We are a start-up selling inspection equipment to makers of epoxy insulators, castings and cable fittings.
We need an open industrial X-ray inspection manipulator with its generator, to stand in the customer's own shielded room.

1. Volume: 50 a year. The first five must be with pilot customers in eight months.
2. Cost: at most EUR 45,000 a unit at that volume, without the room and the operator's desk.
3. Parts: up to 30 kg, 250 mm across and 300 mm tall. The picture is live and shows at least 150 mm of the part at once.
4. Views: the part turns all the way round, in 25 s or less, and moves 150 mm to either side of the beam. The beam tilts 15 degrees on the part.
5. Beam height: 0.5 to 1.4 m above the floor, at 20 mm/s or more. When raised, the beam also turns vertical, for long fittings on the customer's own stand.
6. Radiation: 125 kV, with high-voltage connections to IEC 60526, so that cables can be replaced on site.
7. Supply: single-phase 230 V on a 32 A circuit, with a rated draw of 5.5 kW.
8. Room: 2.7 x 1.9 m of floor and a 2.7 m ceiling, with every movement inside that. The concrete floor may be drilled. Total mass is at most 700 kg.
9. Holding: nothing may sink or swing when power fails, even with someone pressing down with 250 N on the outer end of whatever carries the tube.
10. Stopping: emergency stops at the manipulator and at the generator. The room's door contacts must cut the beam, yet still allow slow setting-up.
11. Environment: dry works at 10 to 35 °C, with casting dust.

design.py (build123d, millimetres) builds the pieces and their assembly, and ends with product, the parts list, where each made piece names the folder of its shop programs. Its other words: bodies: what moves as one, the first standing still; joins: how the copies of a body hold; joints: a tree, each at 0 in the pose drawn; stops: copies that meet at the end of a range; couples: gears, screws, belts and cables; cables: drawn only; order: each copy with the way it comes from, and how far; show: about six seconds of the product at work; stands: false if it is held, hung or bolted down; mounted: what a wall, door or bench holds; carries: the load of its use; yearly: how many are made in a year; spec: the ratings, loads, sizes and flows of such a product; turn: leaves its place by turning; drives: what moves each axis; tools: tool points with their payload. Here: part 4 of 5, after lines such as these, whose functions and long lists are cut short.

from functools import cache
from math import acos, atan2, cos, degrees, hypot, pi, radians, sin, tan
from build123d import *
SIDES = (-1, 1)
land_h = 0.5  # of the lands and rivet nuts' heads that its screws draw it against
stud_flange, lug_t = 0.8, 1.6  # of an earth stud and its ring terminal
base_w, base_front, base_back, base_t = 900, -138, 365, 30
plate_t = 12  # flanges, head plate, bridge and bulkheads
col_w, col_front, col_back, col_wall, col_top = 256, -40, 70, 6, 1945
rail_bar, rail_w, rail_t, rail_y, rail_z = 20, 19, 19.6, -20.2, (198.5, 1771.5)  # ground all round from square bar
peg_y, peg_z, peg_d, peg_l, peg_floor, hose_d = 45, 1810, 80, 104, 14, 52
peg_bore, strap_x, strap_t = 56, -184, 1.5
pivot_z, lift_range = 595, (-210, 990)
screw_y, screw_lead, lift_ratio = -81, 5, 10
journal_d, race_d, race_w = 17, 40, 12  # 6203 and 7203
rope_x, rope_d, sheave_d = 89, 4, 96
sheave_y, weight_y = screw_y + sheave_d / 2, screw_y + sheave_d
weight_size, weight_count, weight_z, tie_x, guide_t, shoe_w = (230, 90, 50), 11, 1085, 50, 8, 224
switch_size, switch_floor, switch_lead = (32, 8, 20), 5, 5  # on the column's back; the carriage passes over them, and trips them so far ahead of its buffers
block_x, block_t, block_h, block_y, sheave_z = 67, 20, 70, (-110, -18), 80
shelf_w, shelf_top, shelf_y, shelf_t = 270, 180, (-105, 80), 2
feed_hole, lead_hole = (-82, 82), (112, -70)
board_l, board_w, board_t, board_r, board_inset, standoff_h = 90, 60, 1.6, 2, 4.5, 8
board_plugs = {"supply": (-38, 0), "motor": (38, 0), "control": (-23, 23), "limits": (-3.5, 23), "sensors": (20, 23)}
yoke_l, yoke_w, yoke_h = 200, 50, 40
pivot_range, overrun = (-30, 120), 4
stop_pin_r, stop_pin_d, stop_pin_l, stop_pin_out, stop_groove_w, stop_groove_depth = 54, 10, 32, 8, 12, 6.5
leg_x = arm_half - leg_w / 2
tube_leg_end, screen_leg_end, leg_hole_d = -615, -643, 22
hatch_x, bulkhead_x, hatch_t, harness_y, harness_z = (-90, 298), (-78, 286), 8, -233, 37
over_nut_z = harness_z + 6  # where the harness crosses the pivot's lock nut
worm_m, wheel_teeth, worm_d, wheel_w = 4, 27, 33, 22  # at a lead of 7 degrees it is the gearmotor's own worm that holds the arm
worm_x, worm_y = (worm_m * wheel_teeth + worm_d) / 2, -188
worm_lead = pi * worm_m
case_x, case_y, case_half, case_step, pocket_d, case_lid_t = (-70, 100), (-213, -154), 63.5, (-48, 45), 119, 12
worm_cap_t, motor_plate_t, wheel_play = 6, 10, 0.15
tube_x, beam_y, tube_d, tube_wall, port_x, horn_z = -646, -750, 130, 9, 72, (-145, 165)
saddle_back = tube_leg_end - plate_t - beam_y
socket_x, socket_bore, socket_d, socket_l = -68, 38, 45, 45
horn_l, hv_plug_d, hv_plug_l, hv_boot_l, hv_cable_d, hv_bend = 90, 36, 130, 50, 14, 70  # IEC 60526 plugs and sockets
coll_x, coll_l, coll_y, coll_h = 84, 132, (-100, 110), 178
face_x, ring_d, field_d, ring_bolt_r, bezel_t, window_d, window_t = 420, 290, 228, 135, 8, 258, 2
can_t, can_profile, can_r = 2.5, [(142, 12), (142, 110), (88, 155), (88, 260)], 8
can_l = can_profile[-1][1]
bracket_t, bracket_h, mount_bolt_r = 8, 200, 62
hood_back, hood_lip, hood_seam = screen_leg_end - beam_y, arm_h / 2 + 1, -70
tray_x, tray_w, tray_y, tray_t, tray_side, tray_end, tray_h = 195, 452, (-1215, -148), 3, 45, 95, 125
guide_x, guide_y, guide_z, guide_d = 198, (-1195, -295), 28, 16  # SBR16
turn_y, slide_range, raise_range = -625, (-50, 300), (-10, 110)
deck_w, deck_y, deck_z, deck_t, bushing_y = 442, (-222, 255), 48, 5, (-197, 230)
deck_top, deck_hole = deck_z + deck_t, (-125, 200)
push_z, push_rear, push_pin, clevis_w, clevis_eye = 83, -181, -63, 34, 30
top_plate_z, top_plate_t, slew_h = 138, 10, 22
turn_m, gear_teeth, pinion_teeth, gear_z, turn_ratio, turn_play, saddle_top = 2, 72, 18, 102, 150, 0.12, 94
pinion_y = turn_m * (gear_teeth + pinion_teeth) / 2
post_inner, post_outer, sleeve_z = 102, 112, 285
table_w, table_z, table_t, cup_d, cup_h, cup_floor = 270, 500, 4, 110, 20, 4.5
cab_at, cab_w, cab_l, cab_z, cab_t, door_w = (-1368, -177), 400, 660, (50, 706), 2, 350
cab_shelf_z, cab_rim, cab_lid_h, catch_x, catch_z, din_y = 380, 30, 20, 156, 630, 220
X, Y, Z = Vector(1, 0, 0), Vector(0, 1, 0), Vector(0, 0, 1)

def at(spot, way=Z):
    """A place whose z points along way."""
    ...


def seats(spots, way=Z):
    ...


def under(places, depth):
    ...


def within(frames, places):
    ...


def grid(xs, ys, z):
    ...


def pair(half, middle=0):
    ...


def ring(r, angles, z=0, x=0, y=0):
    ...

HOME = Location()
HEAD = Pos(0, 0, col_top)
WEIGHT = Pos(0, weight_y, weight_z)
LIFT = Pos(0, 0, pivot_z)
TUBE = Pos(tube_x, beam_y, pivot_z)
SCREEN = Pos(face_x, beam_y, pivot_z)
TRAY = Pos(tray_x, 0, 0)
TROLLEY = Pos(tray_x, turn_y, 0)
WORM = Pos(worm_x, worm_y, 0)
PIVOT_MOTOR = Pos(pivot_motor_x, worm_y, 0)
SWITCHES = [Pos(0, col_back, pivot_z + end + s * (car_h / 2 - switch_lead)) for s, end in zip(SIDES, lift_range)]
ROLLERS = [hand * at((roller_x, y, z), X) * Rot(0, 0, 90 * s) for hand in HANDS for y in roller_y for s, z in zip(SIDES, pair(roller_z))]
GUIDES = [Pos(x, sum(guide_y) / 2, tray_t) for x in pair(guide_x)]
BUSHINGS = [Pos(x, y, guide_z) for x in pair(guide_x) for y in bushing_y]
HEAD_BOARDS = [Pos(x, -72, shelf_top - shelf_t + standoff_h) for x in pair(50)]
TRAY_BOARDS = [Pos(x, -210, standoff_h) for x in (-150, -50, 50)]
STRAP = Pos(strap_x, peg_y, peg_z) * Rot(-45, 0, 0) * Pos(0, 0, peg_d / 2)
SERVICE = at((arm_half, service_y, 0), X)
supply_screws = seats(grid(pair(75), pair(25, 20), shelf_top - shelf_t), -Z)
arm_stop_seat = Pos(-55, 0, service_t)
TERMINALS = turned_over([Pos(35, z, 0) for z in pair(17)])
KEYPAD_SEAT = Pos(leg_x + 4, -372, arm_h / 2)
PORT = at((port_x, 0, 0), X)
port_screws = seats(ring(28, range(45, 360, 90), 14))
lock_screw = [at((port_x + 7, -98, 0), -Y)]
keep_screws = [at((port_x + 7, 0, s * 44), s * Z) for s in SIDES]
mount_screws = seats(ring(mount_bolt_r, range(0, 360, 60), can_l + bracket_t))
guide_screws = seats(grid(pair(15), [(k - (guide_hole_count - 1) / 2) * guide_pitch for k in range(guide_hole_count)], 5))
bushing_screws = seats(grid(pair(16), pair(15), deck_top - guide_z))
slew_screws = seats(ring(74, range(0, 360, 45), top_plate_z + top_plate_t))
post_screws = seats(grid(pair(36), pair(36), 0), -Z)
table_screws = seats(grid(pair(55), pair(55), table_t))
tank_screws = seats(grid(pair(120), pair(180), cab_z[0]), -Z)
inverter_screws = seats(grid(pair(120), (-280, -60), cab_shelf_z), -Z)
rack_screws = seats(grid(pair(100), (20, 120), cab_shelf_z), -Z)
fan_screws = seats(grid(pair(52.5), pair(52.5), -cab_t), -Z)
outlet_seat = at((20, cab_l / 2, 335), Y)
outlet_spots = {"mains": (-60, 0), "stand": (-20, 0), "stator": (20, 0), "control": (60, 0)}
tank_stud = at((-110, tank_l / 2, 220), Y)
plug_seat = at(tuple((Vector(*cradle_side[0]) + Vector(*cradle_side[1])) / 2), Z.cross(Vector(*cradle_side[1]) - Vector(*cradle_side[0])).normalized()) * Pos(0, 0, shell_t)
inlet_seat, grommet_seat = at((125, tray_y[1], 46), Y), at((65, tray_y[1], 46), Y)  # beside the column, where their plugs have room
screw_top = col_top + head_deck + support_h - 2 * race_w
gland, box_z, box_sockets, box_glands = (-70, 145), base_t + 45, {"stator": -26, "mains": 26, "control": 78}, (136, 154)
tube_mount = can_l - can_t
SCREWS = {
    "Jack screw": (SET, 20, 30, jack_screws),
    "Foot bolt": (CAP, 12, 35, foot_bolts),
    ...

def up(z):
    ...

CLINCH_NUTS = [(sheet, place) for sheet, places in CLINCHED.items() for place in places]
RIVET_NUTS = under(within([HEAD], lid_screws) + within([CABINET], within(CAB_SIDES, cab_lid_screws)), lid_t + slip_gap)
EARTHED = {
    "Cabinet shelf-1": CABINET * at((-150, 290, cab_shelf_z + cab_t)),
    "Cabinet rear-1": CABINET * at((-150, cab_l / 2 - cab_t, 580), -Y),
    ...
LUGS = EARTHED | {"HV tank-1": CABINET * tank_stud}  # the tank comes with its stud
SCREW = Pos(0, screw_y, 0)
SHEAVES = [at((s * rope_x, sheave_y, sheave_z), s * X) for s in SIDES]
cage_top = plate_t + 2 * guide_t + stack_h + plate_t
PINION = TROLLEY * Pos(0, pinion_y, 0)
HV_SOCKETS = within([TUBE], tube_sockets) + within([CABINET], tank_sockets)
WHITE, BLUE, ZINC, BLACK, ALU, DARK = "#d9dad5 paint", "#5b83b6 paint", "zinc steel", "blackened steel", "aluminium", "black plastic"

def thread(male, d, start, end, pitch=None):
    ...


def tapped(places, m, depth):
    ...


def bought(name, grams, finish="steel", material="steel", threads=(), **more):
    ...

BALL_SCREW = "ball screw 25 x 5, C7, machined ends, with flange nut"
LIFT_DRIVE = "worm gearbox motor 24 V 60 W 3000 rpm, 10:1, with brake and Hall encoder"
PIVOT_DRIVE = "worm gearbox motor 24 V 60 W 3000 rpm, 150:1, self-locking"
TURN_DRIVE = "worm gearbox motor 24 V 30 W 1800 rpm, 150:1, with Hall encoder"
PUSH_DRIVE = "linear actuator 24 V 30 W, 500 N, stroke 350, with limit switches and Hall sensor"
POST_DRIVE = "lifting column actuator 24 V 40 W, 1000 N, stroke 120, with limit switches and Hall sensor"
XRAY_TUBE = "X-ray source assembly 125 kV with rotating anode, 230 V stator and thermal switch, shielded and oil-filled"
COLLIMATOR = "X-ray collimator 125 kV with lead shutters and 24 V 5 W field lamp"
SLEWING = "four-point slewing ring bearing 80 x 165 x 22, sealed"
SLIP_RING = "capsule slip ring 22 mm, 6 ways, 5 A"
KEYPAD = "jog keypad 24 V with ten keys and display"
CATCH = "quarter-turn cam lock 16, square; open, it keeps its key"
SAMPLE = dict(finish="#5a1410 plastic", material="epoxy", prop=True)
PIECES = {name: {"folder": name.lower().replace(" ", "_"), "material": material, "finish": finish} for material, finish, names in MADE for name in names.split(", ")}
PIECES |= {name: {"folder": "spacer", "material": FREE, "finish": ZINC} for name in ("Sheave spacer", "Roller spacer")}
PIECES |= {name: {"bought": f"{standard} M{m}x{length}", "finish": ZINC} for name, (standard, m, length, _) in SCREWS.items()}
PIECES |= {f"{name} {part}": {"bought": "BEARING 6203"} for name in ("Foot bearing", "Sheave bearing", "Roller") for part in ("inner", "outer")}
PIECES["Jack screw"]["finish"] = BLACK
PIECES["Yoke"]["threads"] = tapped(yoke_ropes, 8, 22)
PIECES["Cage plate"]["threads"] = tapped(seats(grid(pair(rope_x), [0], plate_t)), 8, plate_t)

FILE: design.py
PIECES["Pivot shaft"]["threads"] = [thread(True, 40, (0, 0, 84), (0, 0, 95), 1.5)]
PIECES |= {
    "Buffer": bought("rubber buffer 20 x 20 with M6 stud", 14, "black rubber", "rubber", [thread(True, 6, (0, 0, 0), (0, 0, -10))]),
    "Limit switch": bought("flat inductive proximity sensor 24 V, two-wire, normally closed, 100 mA, reach 7", 25, DARK, "PBT"),
    "Connector box": bought("connector box with hose gland and three keyed sockets, 230 V", 1400, WHITE, ALU),
    "Hose strap": bought("two-hole saddle clip 52", 28, WHITE),
    "Hose cuff": bought("end cuff of the 52 mm hose", 45, "#bdbcb0 plastic", "rubber EPDM"),
    "Hose clip": bought("worm-drive hose clip DIN 3017, 50 to 70", 25, "stainless steel"),
    "Pad shim": bought("shim rings DIN 988 8 x 14, a pack of 0 to 2", 0.8),
    "Worm": bought("hardened and ground worm, module 4, one start, with machined ends", 430, material="case-hardening steel 16MnCr5"),
    "Worm wheel": bought("throated worm wheel CuSn12Ni, module 4, 27 teeth, bored and keyed", 1550, "bronze", "bronze"),
    "Grease ring": bought("Nilos sealing ring 32008 XAV", 6, ZINC),
    "Stop pin": {"bought": f"ISO2338 {stop_pin_d}x{stop_pin_l}"},
    "Ball screw": bought(BALL_SCREW, 7400, threads=[thread(True, journal_d, (0, 0, screw_top + 2 * race_w), (0, 0, screw_top + 2 * race_w + 9), 1)]),
    "Ball nut": bought(BALL_SCREW, 380),
    "Thrust bearing inner": bought("angular contact bearing 7203", 22),
    "Thrust bearing outer": bought("angular contact bearing 7203", 43),
    "Screw lock nut": bought("lock nut KM3, M17 x 1", 14, threads=[thread(False, journal_d, (0, 0, 0), (0, 0, 5), 1)]),
    "Foot spring": bought("multi-turn wave spring 39 x 33, free height 9", 4),
    "Sheave clip": {"bought": "DIN6799 12"},
    "Pin clip": {"bought": "DIN6799 6"},
    "Gear clip": {"bought": "DIN6799 9"},
    "Encoder magnet": {"bought": "MAGNET 6x3"},  # magnetised across its diameter
    "Lift gearmotor": bought(LIFT_DRIVE, 2700, "dark grey paint", ALU, tapped(seats(grid(pair(23), pair(23), 0), -Z), 6, 12)),
    "Lift gearmotor output": bought(LIFT_DRIVE, 290),
    "Head supply": bought("power supply 230 V to 24 V 350 W, fused", 760, ALU, ALU, tapped(under(supply_screws, shelf_t), 4, 6)),
    "Tray supply": bought("potted power supply 230 V to 24 V 200 W with leads, fused", 450, ALU, ALU),
    "Head standoff": {"bought": f"STANDOFF M3x{standoff_h}"},
    "Tray standoff": {"bought": f"STANDOFF M3x{standoff_h}"},
    "Tie rod": bought("stud bolt M12, threaded over its length", 470, threads=[thread(True, 12, (0, 0, 0), (0, 0, cage_top + 30))]),
    "Tie nut": {"bought": "ISO4032 M12"},
    "Rope end": bought("swaged stud terminal M8 for 4 mm wire rope", 30, threads=[thread(True, 8, (0, 0, 16), (0, 0, -16))]),
    "Rope nut": {"bought": "ISO4032 M8"},
    "Pinion washer": bought("large washer ISO 7093 for M4", 0.8, ZINC),
    "Clevis nut": {"bought": "ISO4032 M5"},
    "Door peg nut": {"bought": "ISO4032 M4"},
    "Guide stud": {"bought": "STUD M5x14"},
    "Guide nut": {"bought": "ISO4032 M5"},

    "Clinch nut": {"bought": "CLINCH M4"},
    "Rivet nut": bought("thin-head blind rivet nut M4", 1, ZINC, threads=[thread(False, 4, (0, 0, land_h), (0, 0, -10))]),
    "Pivot dowel": {"bought": "ISO2338 8x24"},
    "Pivot seal": bought("radial lip seal 60 x 72 x 7, NBR", 14, "black rubber", "rubber NBR"),
    "Rear pivot cone": bought("taper roller bearing 32010", 240),
    "Rear pivot cup": bought("taper roller bearing 32010", 130),
    "Front pivot cone": bought("taper roller bearing 32008", 180),
    "Front pivot cup": bought("taper roller bearing 32008", 95),
    "Pivot lock nut": bought("lock nut KM8, M40 x 1.5", 90, threads=[thread(False, 40, (0, 0, 0), (0, 0, 9), 1.5)]),
    "Wheel key": bought("parallel key DIN 6885 A 12 x 8 x 25", 17),
    "Screw key": bought("parallel key DIN 6885 A 5 x 5 x 40", 7),
    "Worm key": bought("parallel key DIN 6885 A 4 x 4 x 12", 1.4),
    "Worm bearing inner": bought("sealed angular contact bearing 7302-2RS", 27),
    "Worm bearing outer": bought("sealed angular contact bearing 7302-2RS", 53),
    "Pivot encoder": bought("absolute magnetic multi-turn encoder 24 V with two limit outputs", 40, DARK, "PBT"),
    "Pivot gearmotor": bought(PIVOT_DRIVE, 1500, "dark grey paint", ALU, tapped(seats(grid(pair(14), pair(14), case_step[0] + motor_plate_t), -Z), 5, 12)),
    "Pivot gearmotor output": bought(PIVOT_DRIVE, 50),
    "Terminal block": bought("terminal block 24 V, twelve ways", 35, "light grey plastic", "PA6"),
    "Keypad": bought(KEYPAD, 110, "white plastic", "ABS"),
    "Keypad display": bought(KEYPAD, 5, "dark grey plastic", "PC"),
    "Shell plug": bought("blind grommet 20", 2, "black rubber", "rubber"),
    "Tray grommet": bought("cable grommet 20 x 10", 2, "black rubber", "rubber"),
    "Shelf grommet": bought("cable grommet 20 x 13", 1.5, "black rubber", "rubber"),
    "Deck grommet": bought("cable grommet 24 x 17", 2.5, "black rubber", "rubber"),
    "Bay grommet": bought("cable grommet 20 x 13", 1.5, "black rubber", "rubber"),
    "Slip ring sleeve": bought("grommet 14 x 8", 1, "black rubber", "rubber"),
    "Inlet boot": bought("insulating boot for a mains inlet", 12, "black rubber", "rubber"),
    "Tray jack nut": bought("hexagon weld nut DIN 929 M8", 5, WHITE, threads=[thread(False, 8, (0, 0, 0), (0, 0, 6.5))]),
    "Home sensor": bought("inductive proximity sensor M8 x 30, 24 V, reach 2", 10, "chrome", "brass", [thread(True, 8, (0, 0, 6), (0, 0, -22), 1)]),
    "Sensor nut": bought("nut of a sensor, M8 x 1", 3, "chrome", "brass", [thread(False, 8, (0, 0, 0), (0, 0, 4), 1)]),
    "Tube housing": bought(XRAY_TUBE, 11500, WHITE, ALU, tapped(under(within([PORT], port_screws), 14), 6, 12)),
    "Tube end cap": bought(XRAY_TUBE, 800, ALU, ALU),
    "Tube insert": bought(XRAY_TUBE, 450, "clear", "glass"),
    "Anode": bought(XRAY_TUBE, 1400),
    "Cathode": bought(XRAY_TUBE, 200),
    "Tube stator": bought(XRAY_TUBE, 1900, "copper", "copper"),
    "HV plug": bought("high-voltage cable plug 75 kV, three-pin, IEC 60526, with ring nut", 450, "chrome", "brass"),
    "Collimator": bought(COLLIMATOR, 4600, "#e6e6df paint", ALU, tapped(under(lock_screw, 46), 6, 14) + tapped(keep_screws, 6, 6)),
    "Collimator knob": bought(COLLIMATOR, 25, "#c4c2b6 plastic", "ABS"),
    "Collimator switch": bought(COLLIMATOR, 6, DARK, "ABS"),
    "Lamp button": bought(COLLIMATOR, 10, "chrome"),
    "Collimator window": bought(COLLIMATOR, 25, "#16233c plastic", "acrylic"),
    "Shutters": bought(COLLIMATOR, 1200, "dark grey paint", "lead"),
    "Mirror and lamp": bought(COLLIMATOR, 120, "chrome", "glass"),
    "Intensifier tube": bought("X-ray image intensifier tube 9 inch in its shield", 11000, threads=tapped(under(mount_screws, bracket_t + can_t), 6, 11) + [thread(False, 52, (0, 0, tube_mount), (0, 0, 248), 0.75)]),
    "Lens": bought("relay lens with C-mount", 380, "black paint", ALU, [thread(True, 52, (0, 0, 0), (0, 0, -7), 0.75), thread(True, 25.4, (0, 0, 54), (0, 0, 58), 0.794)]),
    "Camera": bought("digital C-mount camera 24 V 3 W", 150, "black paint", ALU, [thread(False, 25.4, (0, 0, 0), (0, 0, 8), 0.794)]),
    "Intensifier supply": bought("potted intensifier supply 24 V to 25 kV, 10 W", 380, DARK, "PBT"),
    "Guide": bought("supported hardened shaft SBR16 x 900", 2300),
    "Bushing": bought("open linear ball bearing block SBR16UU with wipers", 150, ALU, ALU, tapped(under(bushing_screws, deck_t), 5, 12)),
    "Mains inlet": bought("snap-in mains inlet IEC C14 230 V with fuse and switch", 30, DARK, "PA6"),
    "Actuator housing": bought(PUSH_DRIVE, 750, "black paint", ALU),
    "Actuator barrel": bought(PUSH_DRIVE, 450, ALU, ALU),
    "Actuator nose": bought(PUSH_DRIVE, 15, DARK, "PA6"),
    "Actuator rod": bought(PUSH_DRIVE, 260, ALU, ALU),
    "Turn gearmotor": bought(TURN_DRIVE, 520, threads=tapped(seats(grid(pair(14), pair(16), saddle_top - 3)), 4, 9)),
    "Turn gearmotor output": bought(TURN_DRIVE, 32, threads=tapped([at((0, 0, gear_z + 12.5))], 4, 10)),
    "Slewing ring outer": bought(SLEWING, 1500, threads=tapped(seats([(s.position.X, s.position.Y, slew_h) for s in slew_screws]), 5, 14)),
    "Slewing ring inner": bought(SLEWING, 1100),
    "Slip ring": bought(SLIP_RING, 22, DARK, "PBT"),
    "Slip ring stub": bought(SLIP_RING, 6, DARK, "PBT"),
    "Post": bought(POST_DRIVE, 2600, "#c9cdc9 paint", ALU, tapped(post_screws, 5, 9)),
    "Post sleeve": bought(POST_DRIVE, 1400, "#c9cdc9 paint", ALU, tapped(under(table_screws, table_t), 5, 8)),
    "Tall insulator": bought("epoxy post insulator 80 x 232", 1900, **SAMPLE),
    "Short insulator": bought("epoxy post insulator 70 x 138", 850, **SAMPLE),
    "Insulator insert": bought("brass insert of an insulator", 18, "brass", "brass", prop=True),
    "Catch": bought(CATCH, 22, "chrome", "zinc", [thread(True, 16, (0, 0, 0), (0, 0, -14), 1)]),
    "Catch barrel": bought(CATCH, 12, "black paint", "zinc"),
    "Catch cam": bought("cam nut of a quarter-turn catch", 25, threads=[thread(False, 16, (0, 0, 0), (0, 0, 5), 1)]),
    "HV tank": bought("oil tank with 125 kV transformer and rectifier", 42000, "grey paint", threads=tapped(under(tank_screws, cab_t), 8, 16) + [thread(True, 5, *((tank_stud * up(z)).position for z in (stud_flange, 12)))]),
    "Inverter": bought("resonant inverter 230 V 5 kW with rectifier and capacitors, draw capped at 3.9 kW", 9500, ALU, ALU, tapped(under(inverter_screws, cab_t), 6, 12)),
    "Generator boards": bought("generator card rack 230 V 900 W: control, filament supply, anode starter", 2500, "green paint", "FR4", tapped(under(rack_screws, cab_t), 6, 11)),
    "DIN rail": bought("DIN rail 35 x 7.5 x 320", 105, ZINC),
    "Breaker": bought("two-pole circuit breaker 230 V 32 A", 240, "light grey plastic", "PA6"),
    "Stand breaker": bought("circuit breaker 230 V 6 A, one pole and neutral", 120, "light grey plastic", "PA6"),
    "Rack breaker": bought("circuit breaker 230 V 6 A, one pole and neutral", 120, "light grey plastic", "PA6"),
    "Control supply": bought("DIN rail power supply 230 V to 24 V 60 W, fused", 190, "dark grey plastic", "PA6"),
    "Contactor": bought("two-pole contactor 230 V 40 A with mirror contact, coil 24 V", 260, "dark grey plastic", "PA6"),
    "Safety relay": bought("two-channel safety relay 24 V", 180, "yellow plastic", "PA6"),
    "Filter mat": bought("coarse filter mat 292 x 104 x 8, changeable, in a self-adhesive frame", 90, DARK, "PBT"),
    "Fan": bought("exhaust fan 120 x 120 x 25, 24 V 5 W, 120 m3/h", 160, DARK, "PBT", tapped(under(fan_screws, cab_t), 4, 25)),
    "Earth stud": bought("weld stud ISO 13918 PT M5 x 12", 2, "copper", threads=[thread(True, 5, (0, 0, stud_flange), (0, 0, 12))]),
    "Earth lug": bought("earth ring terminal M5 with toothed washer", 2, "brass", "brass"),
    "Earth nut": {"bought": "ISO4032 M5"},
    "Stop button": bought("emergency stop button 22 mm, two channels", 60, "red plastic", "PA6", [thread(True, 21.8, (0, 0, 0), (0, 0, -14), 1)]),
    "Key switch": bought("key switch 22 mm", 60, DARK, "PA6", [thread(True, 21.8, (0, 0, 0), (0, 0, -14), 1)]),
    "Switch nut": bought("ring nut of a 22 mm switch", 4, DARK, "PA6", [thread(False, 21.8, (0, 0, 0), (0, 0, 6), 1)]),
    "Socket panel": bought("socket panel: mains inlet 230 V 32 A, outlet 230 V, stator plug and control plug", 350, ALU, ALU),
    "Cable entry": bought("half of a split cable entry with strain relief for two 14 mm cables", 90, DARK, "PA6"),
}
COUNTS = {name: len(row[3]) for name, row in SCREWS.items()} | {
    "Collar": 2, "Rail": 2, "Stop block": 4, "Buffer": 4, "Limit switch": 2, "Thrust bearing inner": 2, "Thrust bearing outer": 2, "Sheave block": 2, "Sheave spacer": 4, "Sheave clip": 2,
    "Sheave bearing inner": 2, "Sheave bearing outer": 2, "Sheave": 2, "Head standoff": 8, "Tray standoff": 12, "Cage plate": 2, "Weight guide": 2, "Weight": weight_count, "Tie rod": 2, "Tie nut": 4,
    "Carriage cheek": 2, "Carriage trim": 4, "Roller pin": 8, "Roller inner": 8, "Roller spacer": 8, "Side pad": 4, "Worm bearing inner": 2, "Worm bearing outer": 2, "Spur gear": 2, "Bulkhead": 2,
    "Leg end": 2, "Saddle": 2, "Clamp cap": 2, "Tube end cap": 2, "HV plug": 4, "Collimator knob": 2, "Collimator switch": 2, "Hood post": 4, "Guide": 2, "Bushing": 4, "Pillar": 4,
    "Short insulator": 2, "Insulator insert": 7, "Cabinet foot": 4, "Cabinet side": 2, "Catch": 2, "Catch cam": 2, "Contactor": 3, "Switch nut": 3, "Clevis pin": 2, "Clevis nut": 2, "Pin clip": 2,
    "Hand cover": 2, "Pad shim": 4, "Cleat": 2, "Terminal block": 2, "Bay grommet": 2, "Tray jack nut": 4, "Sensor nut": 2, "Door hook": 2, "Cabinet rail": 2, "Catch barrel": 2, "Safety relay": 2, "Cable entry": 2,
    "Rivet nut": len(RIVET_NUTS), "Fan": 2, "Filter mat": 2, "Wheel key": 2, "Gear clip": 2, "Guide stud": len(GUIDES) * len(guide_screws), "Guide nut": len(GUIDES) * len(guide_screws)}


def copies(names):
    """"Rail, Clevis-2" gives every rail and the second clevis."""
    return [copy for name in names.split(", ") for copy in ([name] if name[-1].isdigit() else [f"{name}-{k + 1}" for k in range(COUNTS.get(name, 1))])]


def joined(how, firsts, seconds):
    """Pairs copies off in their order; a single copy is joined to each of the others."""
    a, b = copies(firsts), copies(seconds)
    return [[a[k % len(a)], b[k % len(b)], how] for k in range(max(len(a), len(b)))]


def step(names, way=None, travel=60):
    return {"put": [names] if names[0] == "@" else copies(names), **({"from": list(way), "travel": travel} if way else {})}


def outward(place):
    return [round(v, 4) + 0.0 for v in Plane(place).z_dir]


def drive_in(*names):
    """Each set of screws goes in along its axis, one step for each direction."""
    steps = []
    for name in names:
        *_, length, places = SCREWS[name]
        ways = [outward(place) for place in places]
        for way in sorted(set(map(tuple, ways))):
            steps.append({"put": [f"{name}-{k + 1}" for k, w in enumerate(ways) if tuple(w) == way], "from": list(way), "travel": length + 3})
    return steps


def group(name, steps, way=None, travel=60):
    return [{"group": name, "steps": steps}, step("@" + name, way, travel)]


def fitted(sheet, way=None, travel=60):
    """A piece with its clinch nuts and its earth stud; given a way, they are put on aside."""
    steps = [step(sheet)] + [step(f"Clinch nut-{k + 1}", outward(place), 6) for k, (name, place) in enumerate(CLINCH_NUTS) if name == sheet]
    if sheet in EARTHED:
        steps += [step(f"Earth {part}-{list(EARTHED).index(sheet) + 1}", outward(EARTHED[sheet]), 15) for part in ("stud", "lug", "nut")]
    return group(sheet.lower(), steps, way, travel) if way else steps


def spot(frame, x=0, y=0, z=0):
    return [round(v, 3) for v in (frame * Pos(x, y, z)).position]


def roller_steps(k):
    out, side_way = Plane(ROLLERS[k - 1]).z_dir, Z * (1 if ROLLERS[k - 1].position.Z > 0 else -1)
    out = Vector(round(out.X), 0, 0)
    return group(f"roller {k}", [step(f"Roller pin-{k}"), step(f"Roller inner-{k}, Roller outer-{k}", out, 25), step(f"Roller spacer-{k}", out, 15)], side_way, 80)


def rivet_steps(*numbers):
    return [step(f"Rivet nut-{k}", outward(RIVET_NUTS[k - 1]), 12) for k in numbers]


def sheave_steps(k, out):
    wheel = [step(f"Sheave-{k}"), step(f"Sheave bearing inner-{k}, Sheave bearing outer-{k}", -out, 20)]
    return [step(f"Sheave spacer-{k}", out, 30), *group(f"sheave {k}", wheel, out, 30), step(f"Sheave spacer-{k + 2}", out, 15), step(f"Sheave clip-{k}", -Y, 30)]


def rope_end_steps(k, travel):
    return group(f"rope end {k}", [step(f"Rope end-{k}"), step(f"Rope nut-{k}", -Z, 25)], Z, travel)


def bushing_step(k):
    """It runs on over the rear end of its shaft."""
    run = guide_y[1] + 25 - turn_y - BUSHINGS[k - 1].position.Y
    return {"put": [f"Bushing-{k}"], "path": [[0, run, 0], [0, 0, tray_h]]}


SWITCHGEAR = "Breaker, Stand breaker, Rack breaker, Contactor, Safety relay, Control supply"
TUBE_UNIT = "Tube housing, Tube end cap, Tube insert, Anode, Cathode, Tube stator"
COLLIMATOR_UNIT = "Collimator, Collimator knob, Collimator switch, Lamp button, Collimator window, Shutters, Mirror and lamp"
ORDER = [
    step("Base plate"), *drive_in("Jack screw"),
    *group("column", [step("Front channel"), step("Rear channel", Y), step("Foot flange", -Z), *fitted("Collar-1", Z, 80), *fitted("Collar-2", -Y, 80), step("Top flange", Z)], Z),
    *drive_in("Foot bolt"), step("Connector box", Y), *drive_in("Box screw"),
    step("Rail-1", X), step("Rail-2", -X), *drive_in("Rail screw"), step("Stop block-1, Stop block-3", X), step("Stop block-2, Stop block-4", -X), *drive_in("Stop screw"),
    step("Buffer-1, Buffer-2", Z, 15), step("Buffer-3, Buffer-4", -Z, 15), step("Hose peg", -X), *drive_in("Peg screw"), step("Hose strap", outward(STRAP), 40), *drive_in("Strap screw"),
    step("Screw support-1", Z, 80), *drive_in("Lower support screw"), step("Foot spring", Z, 30),
    # The counterweight is lowered on to the service rod, and stays there until it is roped
    *group("counterweight", [step("Cage plate-1"), step("Tie rod", Z), step("Tie nut-1, Tie nut-2", -Z, 20), step("Weight guide-1", Z, 640), *[step(f"Weight-{k + 1}", Z, 640) for k in range(weight_count)],
                             step("Weight guide-2", Z), step("Cage plate-2", Z), step("Tie nut-3, Tie nut-4", Z, 20)], Z, 900),
    *group("yoke", [step("Yoke"), step("Bridge", Y), *drive_in("Yoke screw")], -Y, 100),
    *group("ball screw", [step("Ball screw, Ball nut"), step("Foot bearing inner, Foot bearing outer", -Z, 20)], Z, 1950), *drive_in("Ball nut screw"), step("Limit switch", Y, 20), *drive_in("Switch screw"),
    step("Head plate", Z, 150), *drive_in("Head bolt"), *[s for k, travel in zip(range(1, 5), (330, 330, 1400, 1400)) for s in rope_end_steps(k, travel)],
    step("Hand cover", Y, 20), *drive_in("Hand cover screw"), step("Screw support-2", Z, 150),
    step("Thrust bearing inner-1, Thrust bearing outer-1", Z, 140), step("Thrust bearing inner-2, Thrust bearing outer-2", Z, 140),
    step("Support cap", Z, 120), *drive_in("Upper support screw"), step("Screw lock nut", Z, 120), step("Screw key", X, 10),
    *group("sheaves", [step("Sheave shaft"), step("Sheave block-1", -X), step("Sheave block-2", X), *sheave_steps(1, -X), *sheave_steps(2, X)], Z, 150),
    *group("lift motor", [step("Lift gearmotor, Lift gearmotor output"), step("Gearbox plate", -Z), *drive_in("Lift motor screw")], Z, 80), *drive_in("Block screw"),
    *group("shelf", [*fitted("Head shelf-1"), step("Head standoff", -Z, 12), step("Shelf grommet", Z, 10), step("Head supply", Z), *drive_in("Head supply screw"), step("Drive board-1, Drive board-2", Z), *drive_in("Head board screw")], Z, 170),
    *drive_in("Shelf screw"), step("Head cover", Z, 260), *rivet_steps(1, 2, 3, 4), *drive_in("Cover screw"), step("Name plate", -Y),
    *group("head lid", [step("Lid band"), step("Lid top", Z)], Z), *drive_in("Lid screw"),
    *group("lower panel", [*fitted("Panel splice-1"), step("Lower panel", -Y)], -Y, 80), step("Front panel", -Y, 80), *drive_in("Panel screw"),
    *group("carriage", [step("Carriage front"), step("Carriage cheek-1", X), step("Carriage cheek-2", -X), step("Pad shim-1, Pad shim-2", -X, 10), step("Pad shim-3, Pad shim-4", X, 10),
                        step("Side pad-1, Side pad-2", -X, 10), step("Side pad-3, Side pad-4", X, 10)], -Y, 230),
    *drive_in("Bridge screw"), *[s for k in range(1, 9) for s in roller_steps(k)], *drive_in("Roller screw"), step("Carriage back", Y, 40), *drive_in("Back screw"),
    step("Carriage trim-1, Carriage trim-3", X, 170), step("Carriage trim-2, Carriage trim-4", -X, 170), *drive_in("Trim screw"),
    *group("arm", [
        step("Arm bottom"), step("Cleat-1", Z), step("Inner wall", Z), step("Bulkhead", Z, 140), step("Tube wall, Screen wall", Z, 140), step("Leg end", Z, 140),
        *group("arm top", [step("Arm top"), step("Cleat-2", -Z)], Z),
        *group("pivot gear", [
            step("Worm case"),
            step("Worm bearing inner-1, Worm bearing outer-1", Z, 110),
            *group("pivot shaft", [step("Pivot shaft"), step("Rear pivot cone, Rear pivot cup", -Y, 90), step("Wheel key-1", X, 12), step("Wheel key-2", -X, 12)], Y, 100),
            step("Worm wheel", -Y, 70), step("Worm", Z, 125) | {"lead": worm_lead, "at": spot(LIFT * WORM)}, step("Worm bearing inner-2, Worm bearing outer-2", Z, 30),
            step("Worm cap", Z), *drive_in("Worm cap screw"), step("Encoder magnet", Z, 10), step("Pivot encoder", Z), *drive_in("Encoder screw"), step("Worm key", -X, 4),
            *group("case lid", [step("Case lid"), step("Front pivot cone, Front pivot cup", -Y, 25)], -Y, 45), *drive_in("Case lid screw"), step("Grease ring", -Y, 20), step("Pivot lock nut", -Y, 20),
            step("Pivot plate", Y, 30), step("Stop pin", Y, 30), *drive_in("Case screw"), step("Pivot seal", Y, 20),
            *group("pivot motor", [step("Pivot gearmotor, Pivot gearmotor output"), step("Motor plate", -Z), *drive_in("Pivot motor screw")], -Y, 100), *drive_in("Motor plate screw"),
            step("Spur gear-1", -Z, 20), step("Spur gear-2", -Z, 20), step("Gear clip", -Y, 20)], Y, 110),
        *drive_in("Pivot plate screw"), step("Pivot dowel", Y, 20), step("Pivot flange", Y, 25), *drive_in("Shaft screw")], -Y, 40),
    *drive_in("Flange screw"),
    *group("cradle", [*fitted("Cradle back-1"), step("Saddle", -Y), *drive_in("Saddle screw"), step("Hose socket", Y), *drive_in("Socket screw")], -Y), *drive_in("Cradle screw"),
    step("Hose cuff", Y), step("Hose clip", Y),
    *group("tube", [step(TUBE_UNIT), step("Port ring", X), *drive_in("Port screw")], -X, 200), step("Clamp cap", -X, 100), *drive_in("Clamp screw"), step("HV plug-1, HV plug-2", Y, hv_plug_l + 5),
    step(COLLIMATOR_UNIT, X, 30), *drive_in("Keep screw", "Lock screw"),
    *group("cradle shell", [step("Cradle shell"), step("Oval cover", -Y), step("Shell plug", Plane(plug_seat).z_dir, 10)], -X, 200), *drive_in("Shell screw"),
    *group("bracket", [step("Intensifier bracket"), step("Hood post", X), *drive_in("Hood post screw")], -Y), *drive_in("Bracket screw"),
    *group("intensifier", [step("Intensifier housing"), step("Face ring", -X), step("Intensifier tube", -X, 270), step("Input window", -X), step("Bezel", -X), *drive_in("Bezel screw")], -X, 150),
    *drive_in("Mount screw"), step("Lens", X), step("Camera", X), step("Intensifier supply", X, 150), *drive_in("Intensifier supply screw"),
    *group("hood", [step("Hood"), step("Hood floor", -Z)], X, 310), *drive_in("Hood screw"), step("Hood cap", X, 170), *drive_in("Hood cap screw"), step("Keypad, Keypad display", Z), *drive_in("Keypad screw"),
    *group("service cover", [step("Service cover"), step("Stop button-2", X), step("Switch nut-3", -X), step("Terminal block", -X), *drive_in("Terminal screw")], X), *drive_in("Service cover screw"),
    *group("slide", [
        step("Tray pan"), step("Tray front", -Y), *fitted("Tray back-1", Y), step("Bay wall", Z, 130), step("Tray jack nut", Z), step("Tray standoff, Guide stud", -Z, 18), *drive_in("Tray jack screw"),
        step("Bay grommet-1", -Y, 10), step("Bay grommet-2", X, 10), step("Drive board-3, Drive board-4, Drive board-5", Z), *drive_in("Tray board screw"),
        step("Mains inlet", Y, 30), step("Inlet boot", -Y, 20), step("Tray supply", Z), *drive_in("Tray supply screw"), step("Tray grommet", Y, 10), step("Clevis-1", -Y), *drive_in("Rear clevis screw"), step("Clevis nut", Y, 10),
        step("Guide", Z), step("Guide nut", Z, 10), *[bushing_step(k) for k in range(1, 5)],
        *group("deck", [step("Deck"), step("Deck grommet", Z, 10), step("Pillar", Z), *drive_in("Pillar foot screw"),
                        *group("turn motor", [step("Turn gearmotor, Turn gearmotor output"), step("Motor saddle", Z), *drive_in("Turn motor screw"), step("Turn pinion", Z, 30), step("Pinion washer", Z), *drive_in("Pinion screw"),
                                              step("Slip ring sleeve", Z, 10), step("Home sensor", -Z, 15), step("Sensor nut-1", Z, 10), step("Sensor nut-2", -Z, 25)], Z),
                        *drive_in("Motor saddle screw"), step("Clevis-2", Z), *drive_in("Front clevis screw")], Z), *drive_in("Bushing screw"),
        step("Actuator housing, Actuator barrel, Actuator nose, Actuator rod", Z, 100), step("Clevis pin-1", X, 45), step("Clevis pin-2", -X, 45), step("Pin clip", Z, 30),
        *group("turntable", [step("Slewing ring outer, Slewing ring inner"), step("Bearing plate", Z), *drive_in("Slewing ring screw"), step("Turn hub", Z), step("Turn gear", -Z), *drive_in("Gear screw"),
                             step("Slip ring, Slip ring stub", -Z), *drive_in("Slip ring screw")], Z), *drive_in("Pillar head screw"),
        step("Trolley cover", Z, 130), *drive_in("Trolley cover screw"), *fitted("Tray cover-1", Z, 140), *drive_in("Skirt screw", "Tab screw"), step("Disc", Z), *drive_in("Disc screw"),
        *group("post", [step("Post, Post sleeve"), step("Post foot", -Z), *drive_in("Post screw")], Z), *drive_in("Foot plate screw"),
        step("Table", Z), *drive_in("Table screw"), step("Sample cup", Z), *drive_in("Cup screw")], -Y, 1200),
    step("Tall insulator", Z), step("Short insulator", Z), step("Insulator insert", Z, 20),
    *group("cabinet", [
        *fitted("Cabinet floor-1"), step("Cabinet foot", -Z), step("Cabinet side-1", X), *fitted("Cabinet shelf-1", -X, 60), step("Cabinet side-2", -X), *rivet_steps(5, 6, 7, 8),
        *fitted("Cabinet rail-1", Z, 70), step("Cabinet rail-2", Z, 70),
        {"put": ["HV tank-1"], "path": [[0, 0, 40], [0, -600, 0]]}, *drive_in("Tank screw"), {"put": ["Filter mat-1"], "path": [[0, 0, 40], [0, -150, 0]]}, step("Earth lug-8", Y, 15), step("Earth nut-8", Y, 15), step("Inverter", Z, 340), step("Generator boards", Z, 340), *drive_in("Unit screw"),
        step("DIN rail", Z, 340), *drive_in("DIN rail screw"), step(SWITCHGEAR, Z, 30),
        *group("rear panel", [*fitted("Cabinet rear-1"), step("Stop button-1, Key switch", Y), step("Switch nut-1, Switch nut-2", -Y), step("Socket panel", Y, 20), *drive_in("Socket panel screw"), step("Fan", -Y), *drive_in("Fan screw")], Y),
        *drive_in("Cabinet panel screw"), step("HV plug-3, HV plug-4", Y, 240), step("Cable entry-1", Y, 20), step("Cable entry-2", Y, 20), *drive_in("Cable entry screw"), step("Filter mat-2", Y, 20),
        {"group": "door", "steps": [*fitted("Cabinet door-1"), step("Door hook", Y, 20), *drive_in("Door peg screw"), step("Door peg nut", Y, 10), step("Catch, Catch barrel", -Y, 20)]}, {"put": ["@door"], "path": [[0, 0, 5], [0, -60, 0]]},
        step("Catch cam", Y, 20), *fitted("Cabinet lid-1", Z), *drive_in("Cabinet lid screw")], Z, 100),
]

BODIES = {
    "ground": ["Base plate-1"],
    "carriage": copies("Carriage front, Carriage cheek, Carriage back, Carriage trim, Bridge, Yoke, Ball nut, Roller pin, Roller inner, Roller spacer, Side pad, Pad shim, Rope end-3, Rope end-4, Rope nut-3, Rope nut-4, "
                       "Yoke screw, Ball nut screw, Roller screw, Bridge screw, Back screw, Trim screw, Flange screw, Shaft screw, Pivot flange, Pivot shaft, Pivot dowel, Rear pivot cone, "
                       "Front pivot cone, Worm wheel, Wheel key, Grease ring, Pivot lock nut"),
    "lift screw": copies("Ball screw, Foot bearing inner, Thrust bearing inner, Screw lock nut, Screw key, Lift gearmotor output"),
    "counterweight": copies("Cage plate, Weight guide, Weight, Tie rod, Tie nut, Rope end-1, Rope end-2, Rope nut-1, Rope nut-2"),
    **{f"sheave {k}": copies(f"Sheave-{k}, Sheave bearing outer-{k}") for k in (1, 2)},
    **{f"roller {k}": [f"Roller outer-{k}"] for k in range(1, 9)},
    "arm": copies("Arm bottom, Arm top, Keypad screw, Terminal block, Terminal screw, Inner wall, Tube wall, Screen wall, Bulkhead, Leg end, Keypad, Keypad display, Pivot plate, Pivot seal, Rear pivot cup, Front pivot cup, Worm case, Case lid, Worm cap, "
                  "Pivot encoder, Worm bearing outer, Motor plate, Pivot gearmotor, Case screw, Pivot plate screw, Motor plate screw, Case lid screw, Worm cap screw, Encoder screw, Pivot motor screw, "
                  f"Cradle back, Saddle, Clamp cap, Cradle shell, Shell plug, Oval cover, Hose socket, {TUBE_UNIT}, HV plug-1, HV plug-2, Port ring, {COLLIMATOR_UNIT}, "
                  "Cradle screw, Saddle screw, Clamp screw, Shell screw, Socket screw, Port screw, Lock screw, Keep screw, Bezel, Input window, Face ring, Intensifier housing, Intensifier tube, Lens, Camera, "
                  "Intensifier bracket, Intensifier supply, Hood post, Hood, Hood floor, Hood cap, Bracket screw, Bezel screw, Mount screw, Hood screw, Hood post screw, Hood cap screw, Intensifier supply screw, "
                  "Cleat, Stop pin, Service cover, Service cover screw, Stop button-2, Switch nut-3, Hose cuff, Hose clip, Earth stud-7, Earth lug-7, Earth nut-7"),
    "worm": copies("Worm, Worm bearing inner, Worm key, Spur gear-1, Gear clip-1, Encoder magnet"),
    "pivot motor": copies("Pivot gearmotor output, Spur gear-2, Gear clip-2"),
    "trolley": copies("Deck, Deck grommet, Bushing, Pillar, Motor saddle, Turn gearmotor, Bearing plate, Slewing ring outer, Slip ring stub, Trolley cover, Clevis-2, Clevis pin-2, Pin clip-2, Actuator rod, "
                      "Slip ring sleeve, Home sensor, Sensor nut, Front clevis screw, Bushing screw, Pillar foot screw, Pillar head screw, Motor saddle screw, Turn motor screw, Slewing ring screw, Trolley cover screw"),
    "turn motor": copies("Turn gearmotor output, Turn pinion, Pinion washer, Pinion screw"),
    "turntable": copies("Slewing ring inner, Turn gear, Slip ring, Turn hub, Disc, Post foot, Post, Gear screw, Slip ring screw, Disc screw, Foot plate screw, Post screw"),
    "table": copies("Post sleeve, Table, Sample cup, Table screw, Cup screw, Tall insulator, Short insulator, Insulator insert"),
}

JOINS = [
    *joined("weld", "Front channel", "Rear channel, Foot flange, Top flange"), *joined("weld", "Rear channel", "Foot flange, Top flange"), *joined("weld", "Collar", "Foot flange, Top flange"),  # MAG
    *joined("weld", "Carriage front", "Carriage cheek"), *joined("weld", "Tray pan", "Tray front, Tray back, Bay wall, Tray jack nut"), *joined("weld", "Cabinet floor", "Cabinet foot"),
    *joined("weld", "Arm bottom", "Inner wall, Tube wall, Screen wall, Bulkhead, Leg end"), *joined("weld", "Arm top", "Inner wall, Tube wall, Screen wall, Leg end"), *joined("weld", "Inner wall", "Bulkhead"),
    *joined("weld", "Cleat", "Arm bottom, Arm top"), *joined("weld", "Door hook", "Cabinet door"),
    *joined("weld", "Lid band", "Lid top"), *joined("weld", "Hood", "Hood floor"), *joined("weld", "Intensifier housing", "Face ring"), *joined("weld", "Cradle shell", "Oval cover"),  # TIG
    *joined("weld", "Cabinet floor", "Cabinet side"), *joined("weld", "Cabinet shelf", "Cabinet side"), *joined("weld", "Cabinet rail-1", "Cabinet side"),
    *joined("weld", "Cabinet rail-2", "Cabinet side"), *joined("weld", "Panel splice", "Lower panel"),  # spot welds
    *[[f"Earth stud-{k + 1}", sheet, "weld"] for k, sheet in enumerate(EARTHED)],  # stud welds
    *[[f"Clinch nut-{k + 1}", sheet, "press"] for k, (sheet, _) in enumerate(CLINCH_NUTS)],
    *joined("crimp", "Rivet nut", ", ".join(["Head cover"] * 4 + ["Cabinet side-1"] * 2 + ["Cabinet side-2"] * 2)),
    *joined("glue", "Name plate", "Head cover"),
    *joined("press", "Side pad", "Carriage cheek-1, Carriage cheek-1, Carriage cheek-2, Carriage cheek-2"), *joined("press", "Head standoff", "Head shelf"), *joined("press", "Tray standoff, Guide stud", "Tray pan"),
    *joined("press", "Foot bearing inner", "Ball screw"), *joined("press", "Sheave bearing outer", "Sheave"), *joined("press", "Pivot dowel", "Pivot shaft"), *joined("press", "Pivot seal", "Pivot plate"),
    *joined("press", "Rear pivot cone", "Pivot shaft"), *joined("press", "Worm bearing outer", "Worm case"),
    *joined("press", "Worm bearing inner", "Worm"), *joined("glue", "Encoder magnet", "Worm"),
    *joined("press", "Rear pivot cup, Front pivot cup", "Worm case, Case lid"),
    *joined("press", "Slip ring stub", "Slip ring sleeve"),  # the rubber keeps it from turning and lets it float
    *joined("press", "Stop pin", "Worm case"), *joined("press", "Inlet boot, Hose cuff", "Mains inlet, Hose socket"), *joined("clamp", "Hose clip", "Hose cuff"),
    *joined("press", "HV plug", "Tube housing, Tube housing, HV tank, HV tank"),  # pushed home and held by its ring nut
    *joined("snap", "Shell plug, Tray grommet, Mains inlet, Deck grommet", "Cradle shell, Tray back, Tray back, Deck"), *joined("snap", "Shelf grommet", "Head shelf"), *joined("snap", SWITCHGEAR, "DIN rail"),
    *joined("snap", "Bay grommet", "Bay wall"), *joined("snap", "Slip ring sleeve", "Motor saddle"),
    *joined("glue", "Filter mat", "Cabinet floor, Cabinet rear"),  # by its frame
    *joined("rests", "Tall insulator, Short insulator", "Sample cup, Table, Table"),
    *joined("press", "Insulator insert", "Tall insulator, " + ", ".join(f"Short insulator-{k}" for k in (1, 1, 1, 2, 2, 2))),  # cast into the samples
]


def joint(name, kind, on, frame, axis, moves=None, **more):
    return {"name": name, "type": kind, "on": on, "moves": moves or name, "at": spot(frame), "axis": list(axis), **more}


JOINTS = [
    joint("lift", "slide", "ground", LIFT * Pos(0, rail_y, 0), Z, "carriage", range=list(lift_range)),
    joint("pivot", "hinge", "carriage", LIFT * Pos(0, worm_y, 0), Y, "arm", range=list(pivot_range), after={"lift": lift_range[1]}),  # the whole range needs the arm high
    joint("slide", "slide", "ground", TROLLEY * up(guide_z), -Y, "trolley", range=list(slide_range)),
    joint("turn", "hinge", "trolley", TROLLEY * up(top_plate_z - slew_h / 2), Z, "turntable"),
    joint("raise", "slide", "turntable", TROLLEY * up(sleeve_z), Z, "table", range=list(raise_range)),  # inside the two nested profiles of the post
    joint("lift screw", "hinge", "ground", SCREW * up(screw_top), Z),
    joint("counterweight", "slide", "ground", WEIGHT, Z, range=[-lift_range[1], -lift_range[0]]),
    *[joint(f"sheave {k + 1}", "hinge", "ground", HEAD * place, X) for k, place in enumerate(SHEAVES)],
    *[joint(f"roller {k + 1}", "hinge", "carriage", LIFT * place, X) for k, place in enumerate(ROLLERS)],
    joint("worm", "hinge", "arm", LIFT * WORM, Z),
    joint("pivot motor", "hinge", "arm", LIFT * PIVOT_MOTOR, Z),
    joint("turn motor", "hinge", "trolley", PINION * up(gear_z), Z),
]

COUPLES = [
    {"follows": "lift screw", "drive": "lift", "ratio": -360 / screw_lead, "between": ["Ball screw-1", "Ball nut-1"], "unit": True},
    {"follows": "counterweight", "drive": "lift", "ratio": -1, "cable": True},
    *[{"follows": f"roller {k + 1}", "drive": "lift", "ratio": 360 / (pi * race_d) * (1 if place.position.Y < rail_y else -1), "between": [f"Roller outer-{k + 1}", f"Rail-{k // 4 + 1}"], "friction": True} for k, place in enumerate(ROLLERS)],
    {"follows": "worm", "drive": "pivot", "ratio": -wheel_teeth, "between": ["Worm-1", "Worm wheel-1"]},
    {"follows": "pivot motor", "drive": "worm", "ratio": -1, "between": ["Spur gear-2", "Spur gear-1"]},
    {"follows": "turn motor", "drive": "turn", "ratio": -gear_teeth / pinion_teeth, "between": ["Turn pinion-1", "Turn gear-1"]},
]


def bends(body, frame, corners, r):
    """Points and directions along straight runs, with a bend of radius r at each corner."""
    spots = [Vector(*spot(frame, *c)) for c in corners]
    legs = [b - a for a, b in zip(spots, spots[1:])]
    points = [(spots[0], legs[0])]
    for corner, a, b in zip(spots[1:], legs, legs[1:]):
        back = min(r * tan(radians(a.get_angle(b)) / 2), 0.49 * a.length, 0.49 * b.length)
        points += [(corner - a.normalized() * back, a), (corner + b.normalized() * back, b)]
    return [[body, [round(v, 1) for v in p], [round(v, 3) for v in way.normalized()]] for p, way in points + [(spots[-1], legs[-1])]]


def cable(d, finish, *runs):
    """Each run is (body, frame, corners), or points that are ready."""
    return {"d": d, "finish": finish, "through": [p for run in runs for p in (bends(*run, 3 * d) if isinstance(run, tuple) else run)]}


def hose(points, aside=0):
    """A smooth line through (body, x, y, z), or a cable that lies beside its middle."""
    spots = [Vector(*p[1:]) for p in points]
    ways = [(b - a).normalized() for a, b in zip(spots, spots[1:])]
    ways = [(a + b).normalized() for a, b in zip(ways[:1] + ways, ways + ways[-1:])]
    return [[p[0], [round(v, 1) for v in s + X * aside], [round(v, 3) for v in way]] for p, s, way in zip(points, spots, ways)]


def back(points):
    return [[body, place, [-v for v in way]] for body, place, way in points[::-1]]


def plug(board, name, rise=0):
    x, y = board_plugs[name]
    return (board.position.X + x, board.position.Y + y, board.position.Z + board_t + 12 + rise)


def over(board, name, rise):
    """Down into a plug of a drive board."""
    return [plug(board, name, rise), plug(board, name)]


def socket(name, y=cab_l / 2 - 12):
    place = (outlet_seat * Pos(*outlet_spots[name], 0)).position
    return (place.X, y, place.Z)


def terminal(x, s, rise=0):
    """On the front (-1) or rear (1) side of a module on the DIN rail."""
    return (x, din_y + s * 32, cab_shelf_z + cab_t + 52 + rise)


def link(a, b, rise=30):
    return [a, (*a[:2], max(a[2], b[2]) + rise), (*b[:2], max(a[2], b[2]) + rise), b]


GREY, ORANGE, BROWN, EARTH, HOSE = "#b4b4ac plastic", "#c8641e plastic", "#5a3a22 plastic", "#7fa82a plastic", "#bdbcb0 plastic"
FAN_LEADS = ((0, "red plastic"), (3, DARK))
hose_x = tube_x + socket_x
RISER = [("ground", *p) for p in ((*gland, base_t + 112), (*gland, 200), (-125, 135, 420), (-158, 122, 800), (-162, 116, 1400), (-164, 114, 1700), (-170, 111, peg_z))]
DROP = [("ground", x, y, z) for x, (y, z, _) in zip((strap_x, -188, -192, -208), ring((peg_d + hose_d) / 2, (45, 90, 135, 180), x=peg_y, y=peg_z))]
DROP += [("ground", *p) for p in ((-249, -32, 1655), (-295, -40, 1444), (-358, -45, 1246))]
SLACK = [(-735, -120, 525), (-765, -205, 470), (-755, -325, 485), (-720, -450, 580)]  # for the arm low and tilted; it hangs behind the collimator
DROP += [("arm", *p) for p in ((-519, -70, 872), (-636, -96, 660), *SLACK, (hose_x, -520, pivot_z), (hose_x, tube_leg_end + socket_l, pivot_z))]
LOOP = RISER + DROP
lift_board, pivot_board = HEAD_BOARDS[::-1]
slide_board, turn_board, raise_board = TRAY_BOARDS[::-1]
mouth_y = saddle_back + plate_t + 6
rope_top, rope_arc = col_top + sheave_z, sheave_d / 2


def from_box(name, aside, points=LOOP):
    return bends("ground", HOME, [(box_sockets[name], 182, box_z), (box_sockets[name], gland[1], box_z), (gland[0] + aside, gland[1], box_z + 45)], 20) + hose(points, aside)


def high_voltage(k, s):
    """One length from the tank to the tube: over the floor behind the stand, in by the hose's slit, and out of it to the horn."""
    x, _, z = spot(HV_SOCKETS[k + 2])
    floor, lane, horn = hv_cable_d / 2, base_back + 70 - 10 * s, horn_z[k]
    over_floor = [spot(HV_SOCKETS[k + 2], z=hv_boot_l), (x, lane - 90, z), (x + 160, lane, floor), (-340, lane, floor), (-170 + 8 * s, 300, 120), (-125 + 8 * s, 160, 290)]
    to_horn = [(-116 + 8 * s, 485, -126), (-100 + 8 * s, 385, -110 + 15 * s), (0, 270, horn), (0, horn_l + hv_boot_l, horn)]
    return cable(hv_cable_d, GREY, bends("ground", HOME, over_floor, hv_bend), hose(LOOP[2:], 8 * s)[:-4], bends("arm", TUBE, to_horn, hv_bend))


def to_terminal(k, x, z):
    """Along the right leg at that height, with a loop to a terminal of the service cover."""
    place = SERVICE * TERMINALS[k]
    return [(leg_x - 20, harness_y + 10, z), (leg_x - 30, -400, z), spot(place, x, 0, 60), spot(place, x, 0, 20)]


def past_motor(z):
    """Through the right bulkhead's upper notch."""
    return [(240, harness_y + 4, z), (340, harness_y + 4, z)]


lug_end, lug_tip = (0, -22, 6), (0, -14, stud_flange + lug_t)


def earth(sheet, frame, way):
    """A lead that ends on that piece's earth stud."""
    return cable(4, EARTH, ("ground", HOME, [spot(frame, *p) for p in way] + [spot(LUGS[sheet], *p) for p in (lug_end, lug_tip)]))


def into_head(aside):
    return [(-150, 100, -95), (feed_hole[0] + aside, 90, -45), (feed_hole[0] + aside, feed_hole[1], -15), (feed_hole[0] + aside, feed_hole[1], 60), (feed_hole[0] + aside, 88, 120), (feed_hole[0] + aside, 88, 235)]


def into_arm(z, side_z):
    """From the hose socket through the cradle and the left leg to the first bulkhead."""
    turn_y = tube_leg_end - plate_t - 32
    return [(hose_x, tube_leg_end + 6, z), (hose_x, turn_y, z), (-leg_x, turn_y, z), (-leg_x, -560, z), (-leg_x, harness_y + 20, side_z), (-200, harness_y, side_z)]


# Supply rails
#   230 V 32 A: mains inlet of the socket panel > breaker > contactor 1 > contactor 2, and from there
#   > contactor 3 > inverter (22 A, capped at 17 A); > 6 A breaker > card rack with filament supply and anode starter (4 A); > 6 A breaker > outlet for the stand (2 A).
#   24 V 2.5 A: control supply, fed ahead of the contactors > both safety relays, three contactor coils and the fans,
#   and by the control cable > camera, intensifier supply, lamp, keypad, and the drive boards' logic and sensors, which so keep their positions through a stop: 2 A in all.
#   24 V 14.6 A: head supply > lift and pivot boards (9.8 A at their limits). 24 V 8.3 A: tray supply > slide, turn and raise boards (8.1 A at their limits).
#   +-62.5 kV: tank > two unbroken 75 kV cables > anode, and cathode with its filament.
#   Earth: mains inlet > studs on the cabinet's shelf, rear, door and lid, and on the tank; by the stand's cable > studs on head shelf, tray and tube cradle.
# Drivers and inputs: each axis has a drive board with a 5 A fuse, whose bridge ramps the motor and chops at a set current of 4.9 A at most. All five and the keypad share the control cable's RS-485 pair.
#   Lift motor (3.3 A, limit 4.9 A) and brake (0.5 A): motor plug, 4 x 1 mm2. Hall encoder: sensor plug. Two limit switches: limit plug, where each gates one direction of the bridge.
#   With the counterweight it runs on 0.8 A; the board stops and backs off when the current shows 150 N more.
#   Pivot motor (3.3 A, limit 4.9 A): 2 x 1.5 mm2 through the hose. Pivot encoder and its limit outputs: 8 cores through the hose to that board's sensor and limit plugs.
#   Slide actuator (1.6 A, limit 2.2 A), turn motor (1.6 A, limit 2.8 A), lifting column (2.2 A, limit 3.1 A, through the slip ring): one cable each, which parts to the motor and sensor plugs.
#   The turntable's home sensor joins the turn motor's cable. These three limit plugs are bridged: the actuators have switches of their own, and the table turns without end.
#   Tube stator and thermal switch: anode starter, by the stator plug. Collimator lamp: a lead of its own through the hose. Keypad, camera, intensifier supply and the arm's stop button: arm signal cable.
#   Stop buttons on the arm, on the cabinet and at the desk (two channels, in series) and key switch: safety relay 1, which drops contactors 1 and 2; drives and beam lose their supply, and the brake closes.
#   The shielded room's door switches: safety relay 2, which drops contactor 3 and the inverter's enable, and trips relay 1 if that contactor sticks. The drives then run only while a key of the keypad is held.
# The desk's controller reads all five positions and stops lift and pivot 25 short of table, part, tray and floor. So the lift's lower end rises with the arm's angle,
# and at working height the arm tilts only with the tube downward, for oblique views.
# The mains, stator and control cables of the site plug in between the socket panel, the connector box and the operator's desk, and are left out.
CABLES = [
    *[{"d": rope_d, "finish": "steel", "through": [
        ["carriage", spot(LIFT, x, screw_y, yoke_h / 2 + 50), [0, 0, 1]], ["ground", [x, screw_y, rope_top], [0, 0, 1]], ["ground", [x, sheave_y, rope_top + rope_arc], [0, 1, 0]],
        ["ground", [x, weight_y, rope_top], [0, 0, -1]], ["counterweight", spot(WEIGHT, x, 0, cage_top + 50), [0, 0, -1]]]} for x in pair(rope_x)],
    cable(hose_d, HOSE, hose(LOOP)),
    *[high_voltage(k, s) for k, s in enumerate(SIDES)],
    cable(6, GREY, from_box("stator", 14), ("arm", TUBE, [(socket_x + 12, mouth_y, -8), (socket_x + 12, 115, -8), (socket_x + 14, 85, -25), (-30, 58, -25)])),  # stator and thermal switch
    cable(4, DARK, from_box("control", -14), ("arm", TUBE, [(socket_x - 13, mouth_y, 8), (socket_x - 13, 115, 8), (socket_x - 14, 80, 25), (50, 80, 25), (coll_x, 80, 25)])),  # lamp
    cable(7, GREY, from_box("control", 0), ("arm", HOME, into_arm(pivot_z + 6, pivot_z + over_nut_z)), ("arm", LIFT, [
        (-120, harness_y, over_nut_z), (130, harness_y, over_nut_z), *past_motor(harness_z), *to_terminal(1, 20, harness_z)])),  # arm signal cable

    cable(6, GREY, ("arm", LIFT, [*to_terminal(1, -12, 0)[:1:-1], (leg_x - 30, -530, 0), (leg_x, -600, 0), (leg_x, screen_leg_end + 20, 0)]), ("arm", SCREEN, [
            (leg_x - face_x, hood_back + 10, 0), (leg_x - face_x, 94, 4), (leg_x - face_x + 6, 85, 42), (235, 69, 63), (290, 68, 62), (392, 40, 30), (392, 0, 0), (tube_mount + 110, 0, 0)])),  # camera
    cable(4, DARK, ("arm", SCREEN, [(tube_mount + 102, 14, -14), (385, 14, -14), (385, 30, -84), (can_l + bracket_t + 70, 30, -84)])),  # looped on to the intensifier supply
    cable(4, "red rubber", ("arm", SCREEN, [(300, 0, -72), (300, 0, -33), (tube_mount, 0, -33)])),  # 25 kV
    cable(4, DARK, ("arm", LIFT, [*to_terminal(1, 4, 0)[:1:-1], (leg_x + 4, -372, 30), spot(KEYPAD_SEAT)])),
    cable(4, "yellow plastic", ("arm", LIFT, [*to_terminal(1, -20, 0)[:1:-1], spot(SERVICE * arm_stop_seat, z=-65), spot(SERVICE * arm_stop_seat, z=-45)])),
    cable(4, DARK, ("arm", LIFT, [(worm_x + 21, worm_y, 56), (120, worm_y, 56), (160, -208, 52), *past_motor(harness_z + 7), *to_terminal(0, -20, 10)])),  # pivot encoder
    cable(6, ORANGE, ("arm", LIFT, [(200, -208, 13.5), (200, -208, 32), (240, harness_y + 12, harness_z - 4), (340, harness_y + 12, harness_z - 4), *to_terminal(0, 12, -10)])),  # pivot motor
    cable(5, GREY, ("ground", HEAD, over(pivot_board, "sensors", 38)[::-1] + into_head(-5)[::-1]), hose([RISER[-1]] + DROP, -6), ("arm", HOME, into_arm(pivot_z, pivot_z + over_nut_z - 7)),
          ("arm", LIFT, [(-120, harness_y, over_nut_z - 7), (130, harness_y, over_nut_z - 7), (240, harness_y - 3, harness_z - 6), (340, harness_y - 3, harness_z - 6), *to_terminal(0, -12, 0)])),
    cable(3, GREY, ("ground", HEAD, link(plug(pivot_board, "sensors"), plug(pivot_board, "limits"), 16))),  # that cable's limit cores
    cable(6, ORANGE, ("ground", HEAD, over(pivot_board, "motor", 32)[::-1] + into_head(0)[::-1]), hose([RISER[-1]] + DROP), ("arm", HOME, into_arm(pivot_z - 6, pivot_z - harness_z)),
          ("arm", LIFT, [(-120, harness_y, -harness_z), (50, harness_y, -harness_z), (72, harness_y, 0), (78, harness_y, 24), (150, harness_y, 22), *past_motor(harness_z - 7), *to_terminal(0, 20, -20)])),
    cable(7, DARK, from_box("mains", 0, RISER), ("ground", HEAD, into_head(-6) + [(-100, 50, 235), (-100, 50, shelf_top + 14)])),  # 230 V to the head supply
    cable(5, GREY, from_box("control", 0, RISER), ("ground", HEAD, into_head(6) + over(pivot_board, "control", 32))),
    cable(4, GREY, ("ground", HEAD, link(plug(pivot_board, "control"), plug(lift_board, "control"), 26))),
    *[cable(5, "red plastic", ("ground", HEAD, link((-100, y, shelf_top + 14), plug(board, "supply"), rise))) for y, board, rise in ((-20, pivot_board, 30), (0, lift_board, 42))],
    cable(7, ORANGE, ("ground", HEAD, over(lift_board, "motor", 38)[::-1] + [(lead_hole[0] - 2.5, lead_hole[1], 238), (lead_hole[0] - 2.5, lead_hole[1], 132), (105, 40, 132), (61, 40, 132)])),
    cable(4, GREY, ("ground", HEAD, over(lift_board, "sensors", 46)[::-1] + [(lead_hole[0] + 3.5, lead_hole[1], 246), (lead_hole[0] + 3.5, lead_hole[1], 124), (112, 74, 132), (58, 74, 132)])),  # lift encoder
    cable(4, DARK, ("ground", HOME, [spot(SWITCHES[0], 0, 4, -switch_size[2] / 2), (0, col_back + 4, box_z), (0, gland[1], box_z), (gland[0] + 12, gland[1], box_z + 45)]), hose(RISER, 12),
          ("ground", HEAD, into_head(3) + over(lift_board, "limits", 34))),
    cable(4, DARK, ("ground", HOME, [spot(SWITCHES[1], 0, 4, switch_size[2] / 2), (0, col_back + 4, col_top - 110)]), ("ground", HEAD, into_head(-3)[1:] + over(lift_board, "limits", 28))),
    cable(7, DARK, ("ground", HOME, [(box_sockets["mains"], 182, box_z), (box_sockets["mains"], box_glands[1], base_t + 30), (135, box_glands[1], base_t + 30), (190, 110, base_t + 4), (tray_x + 125, -60, base_t + 6), spot(TRAY * inlet_seat, z=50), spot(TRAY * inlet_seat, z=-14)])),
    cable(6, DARK, ("ground", HOME, [(box_sockets["control"], 182, box_z), (box_sockets["control"], box_glands[0], base_t + 30), (132, box_glands[0], base_t + 30), (180, 105, base_t + 4), (tray_x + 65, -50, base_t + 4), spot(TRAY * grommet_seat, z=40), spot(TRAY * grommet_seat)]),
          ("ground", TRAY, [(65, tray_y[1] - 10, 46), (65, -175, 46)] + over(slide_board, "control", 24))),
    cable(6, DARK, ("ground", TRAY, [spot(inlet_seat, z=-24), (125, -220, 46), (80, -215, 92), (80, tray_y[1] - tray_t - 34, 92)])),
    *[cable(4, "red plastic", ("ground", TRAY, [(x, tray_y[1] - tray_t - 34, 92), (x, -215, 92)] + over(board, "supply", 30))) for x, board in zip((-80, -60, -20), TRAY_BOARDS)],
    *[cable(4, GREY, ("ground", TRAY, link(plug(a, "control"), plug(b, "control"), 26))) for a, b in zip(TRAY_BOARDS, TRAY_BOARDS[1:])],
    cable(5, DARK, ("ground", TRAY, over(slide_board, "motor", 24)[::-1] + [(105, -232, 46), (150, -215, 46), (guide_x - 18, -215, push_z - 37)])),
    *[cable(6, ORANGE, ("ground", TRAY, over(board, "motor", 22)[::-1] + [(-25 + lag / 5, -226, 40), (-25 + lag / 5, -275, 40), (x, -310, 7), (x, -700 - lag, 7), (deck_hole[0] + lag / 5, -700 - lag, 7)]), ("trolley", TROLLEY, [
        (deck_hole[0] + lag / 5, 40, 20), (deck_hole[0] + lag / 5, deck_hole[1], 20), (deck_hole[0] + lag / 5, deck_hole[1], 75), *end]))
      for board, x, lag, end in ((turn_board, 20, 16, [(-30, 240, 74), (0, 240, 74), (0, pinion_y + 122, 74)]), (raise_board, -10, -16, [(-115, -50, 70), (0, -50, 64), (0, 0, 64), (0, 0, gear_z - 15)]))],
    *[cable(3, GREY, ("ground", TRAY, link(plug(board, "motor"), plug(board, "sensors"), 14))) for board in TRAY_BOARDS],  # the sensor cores of those three cables
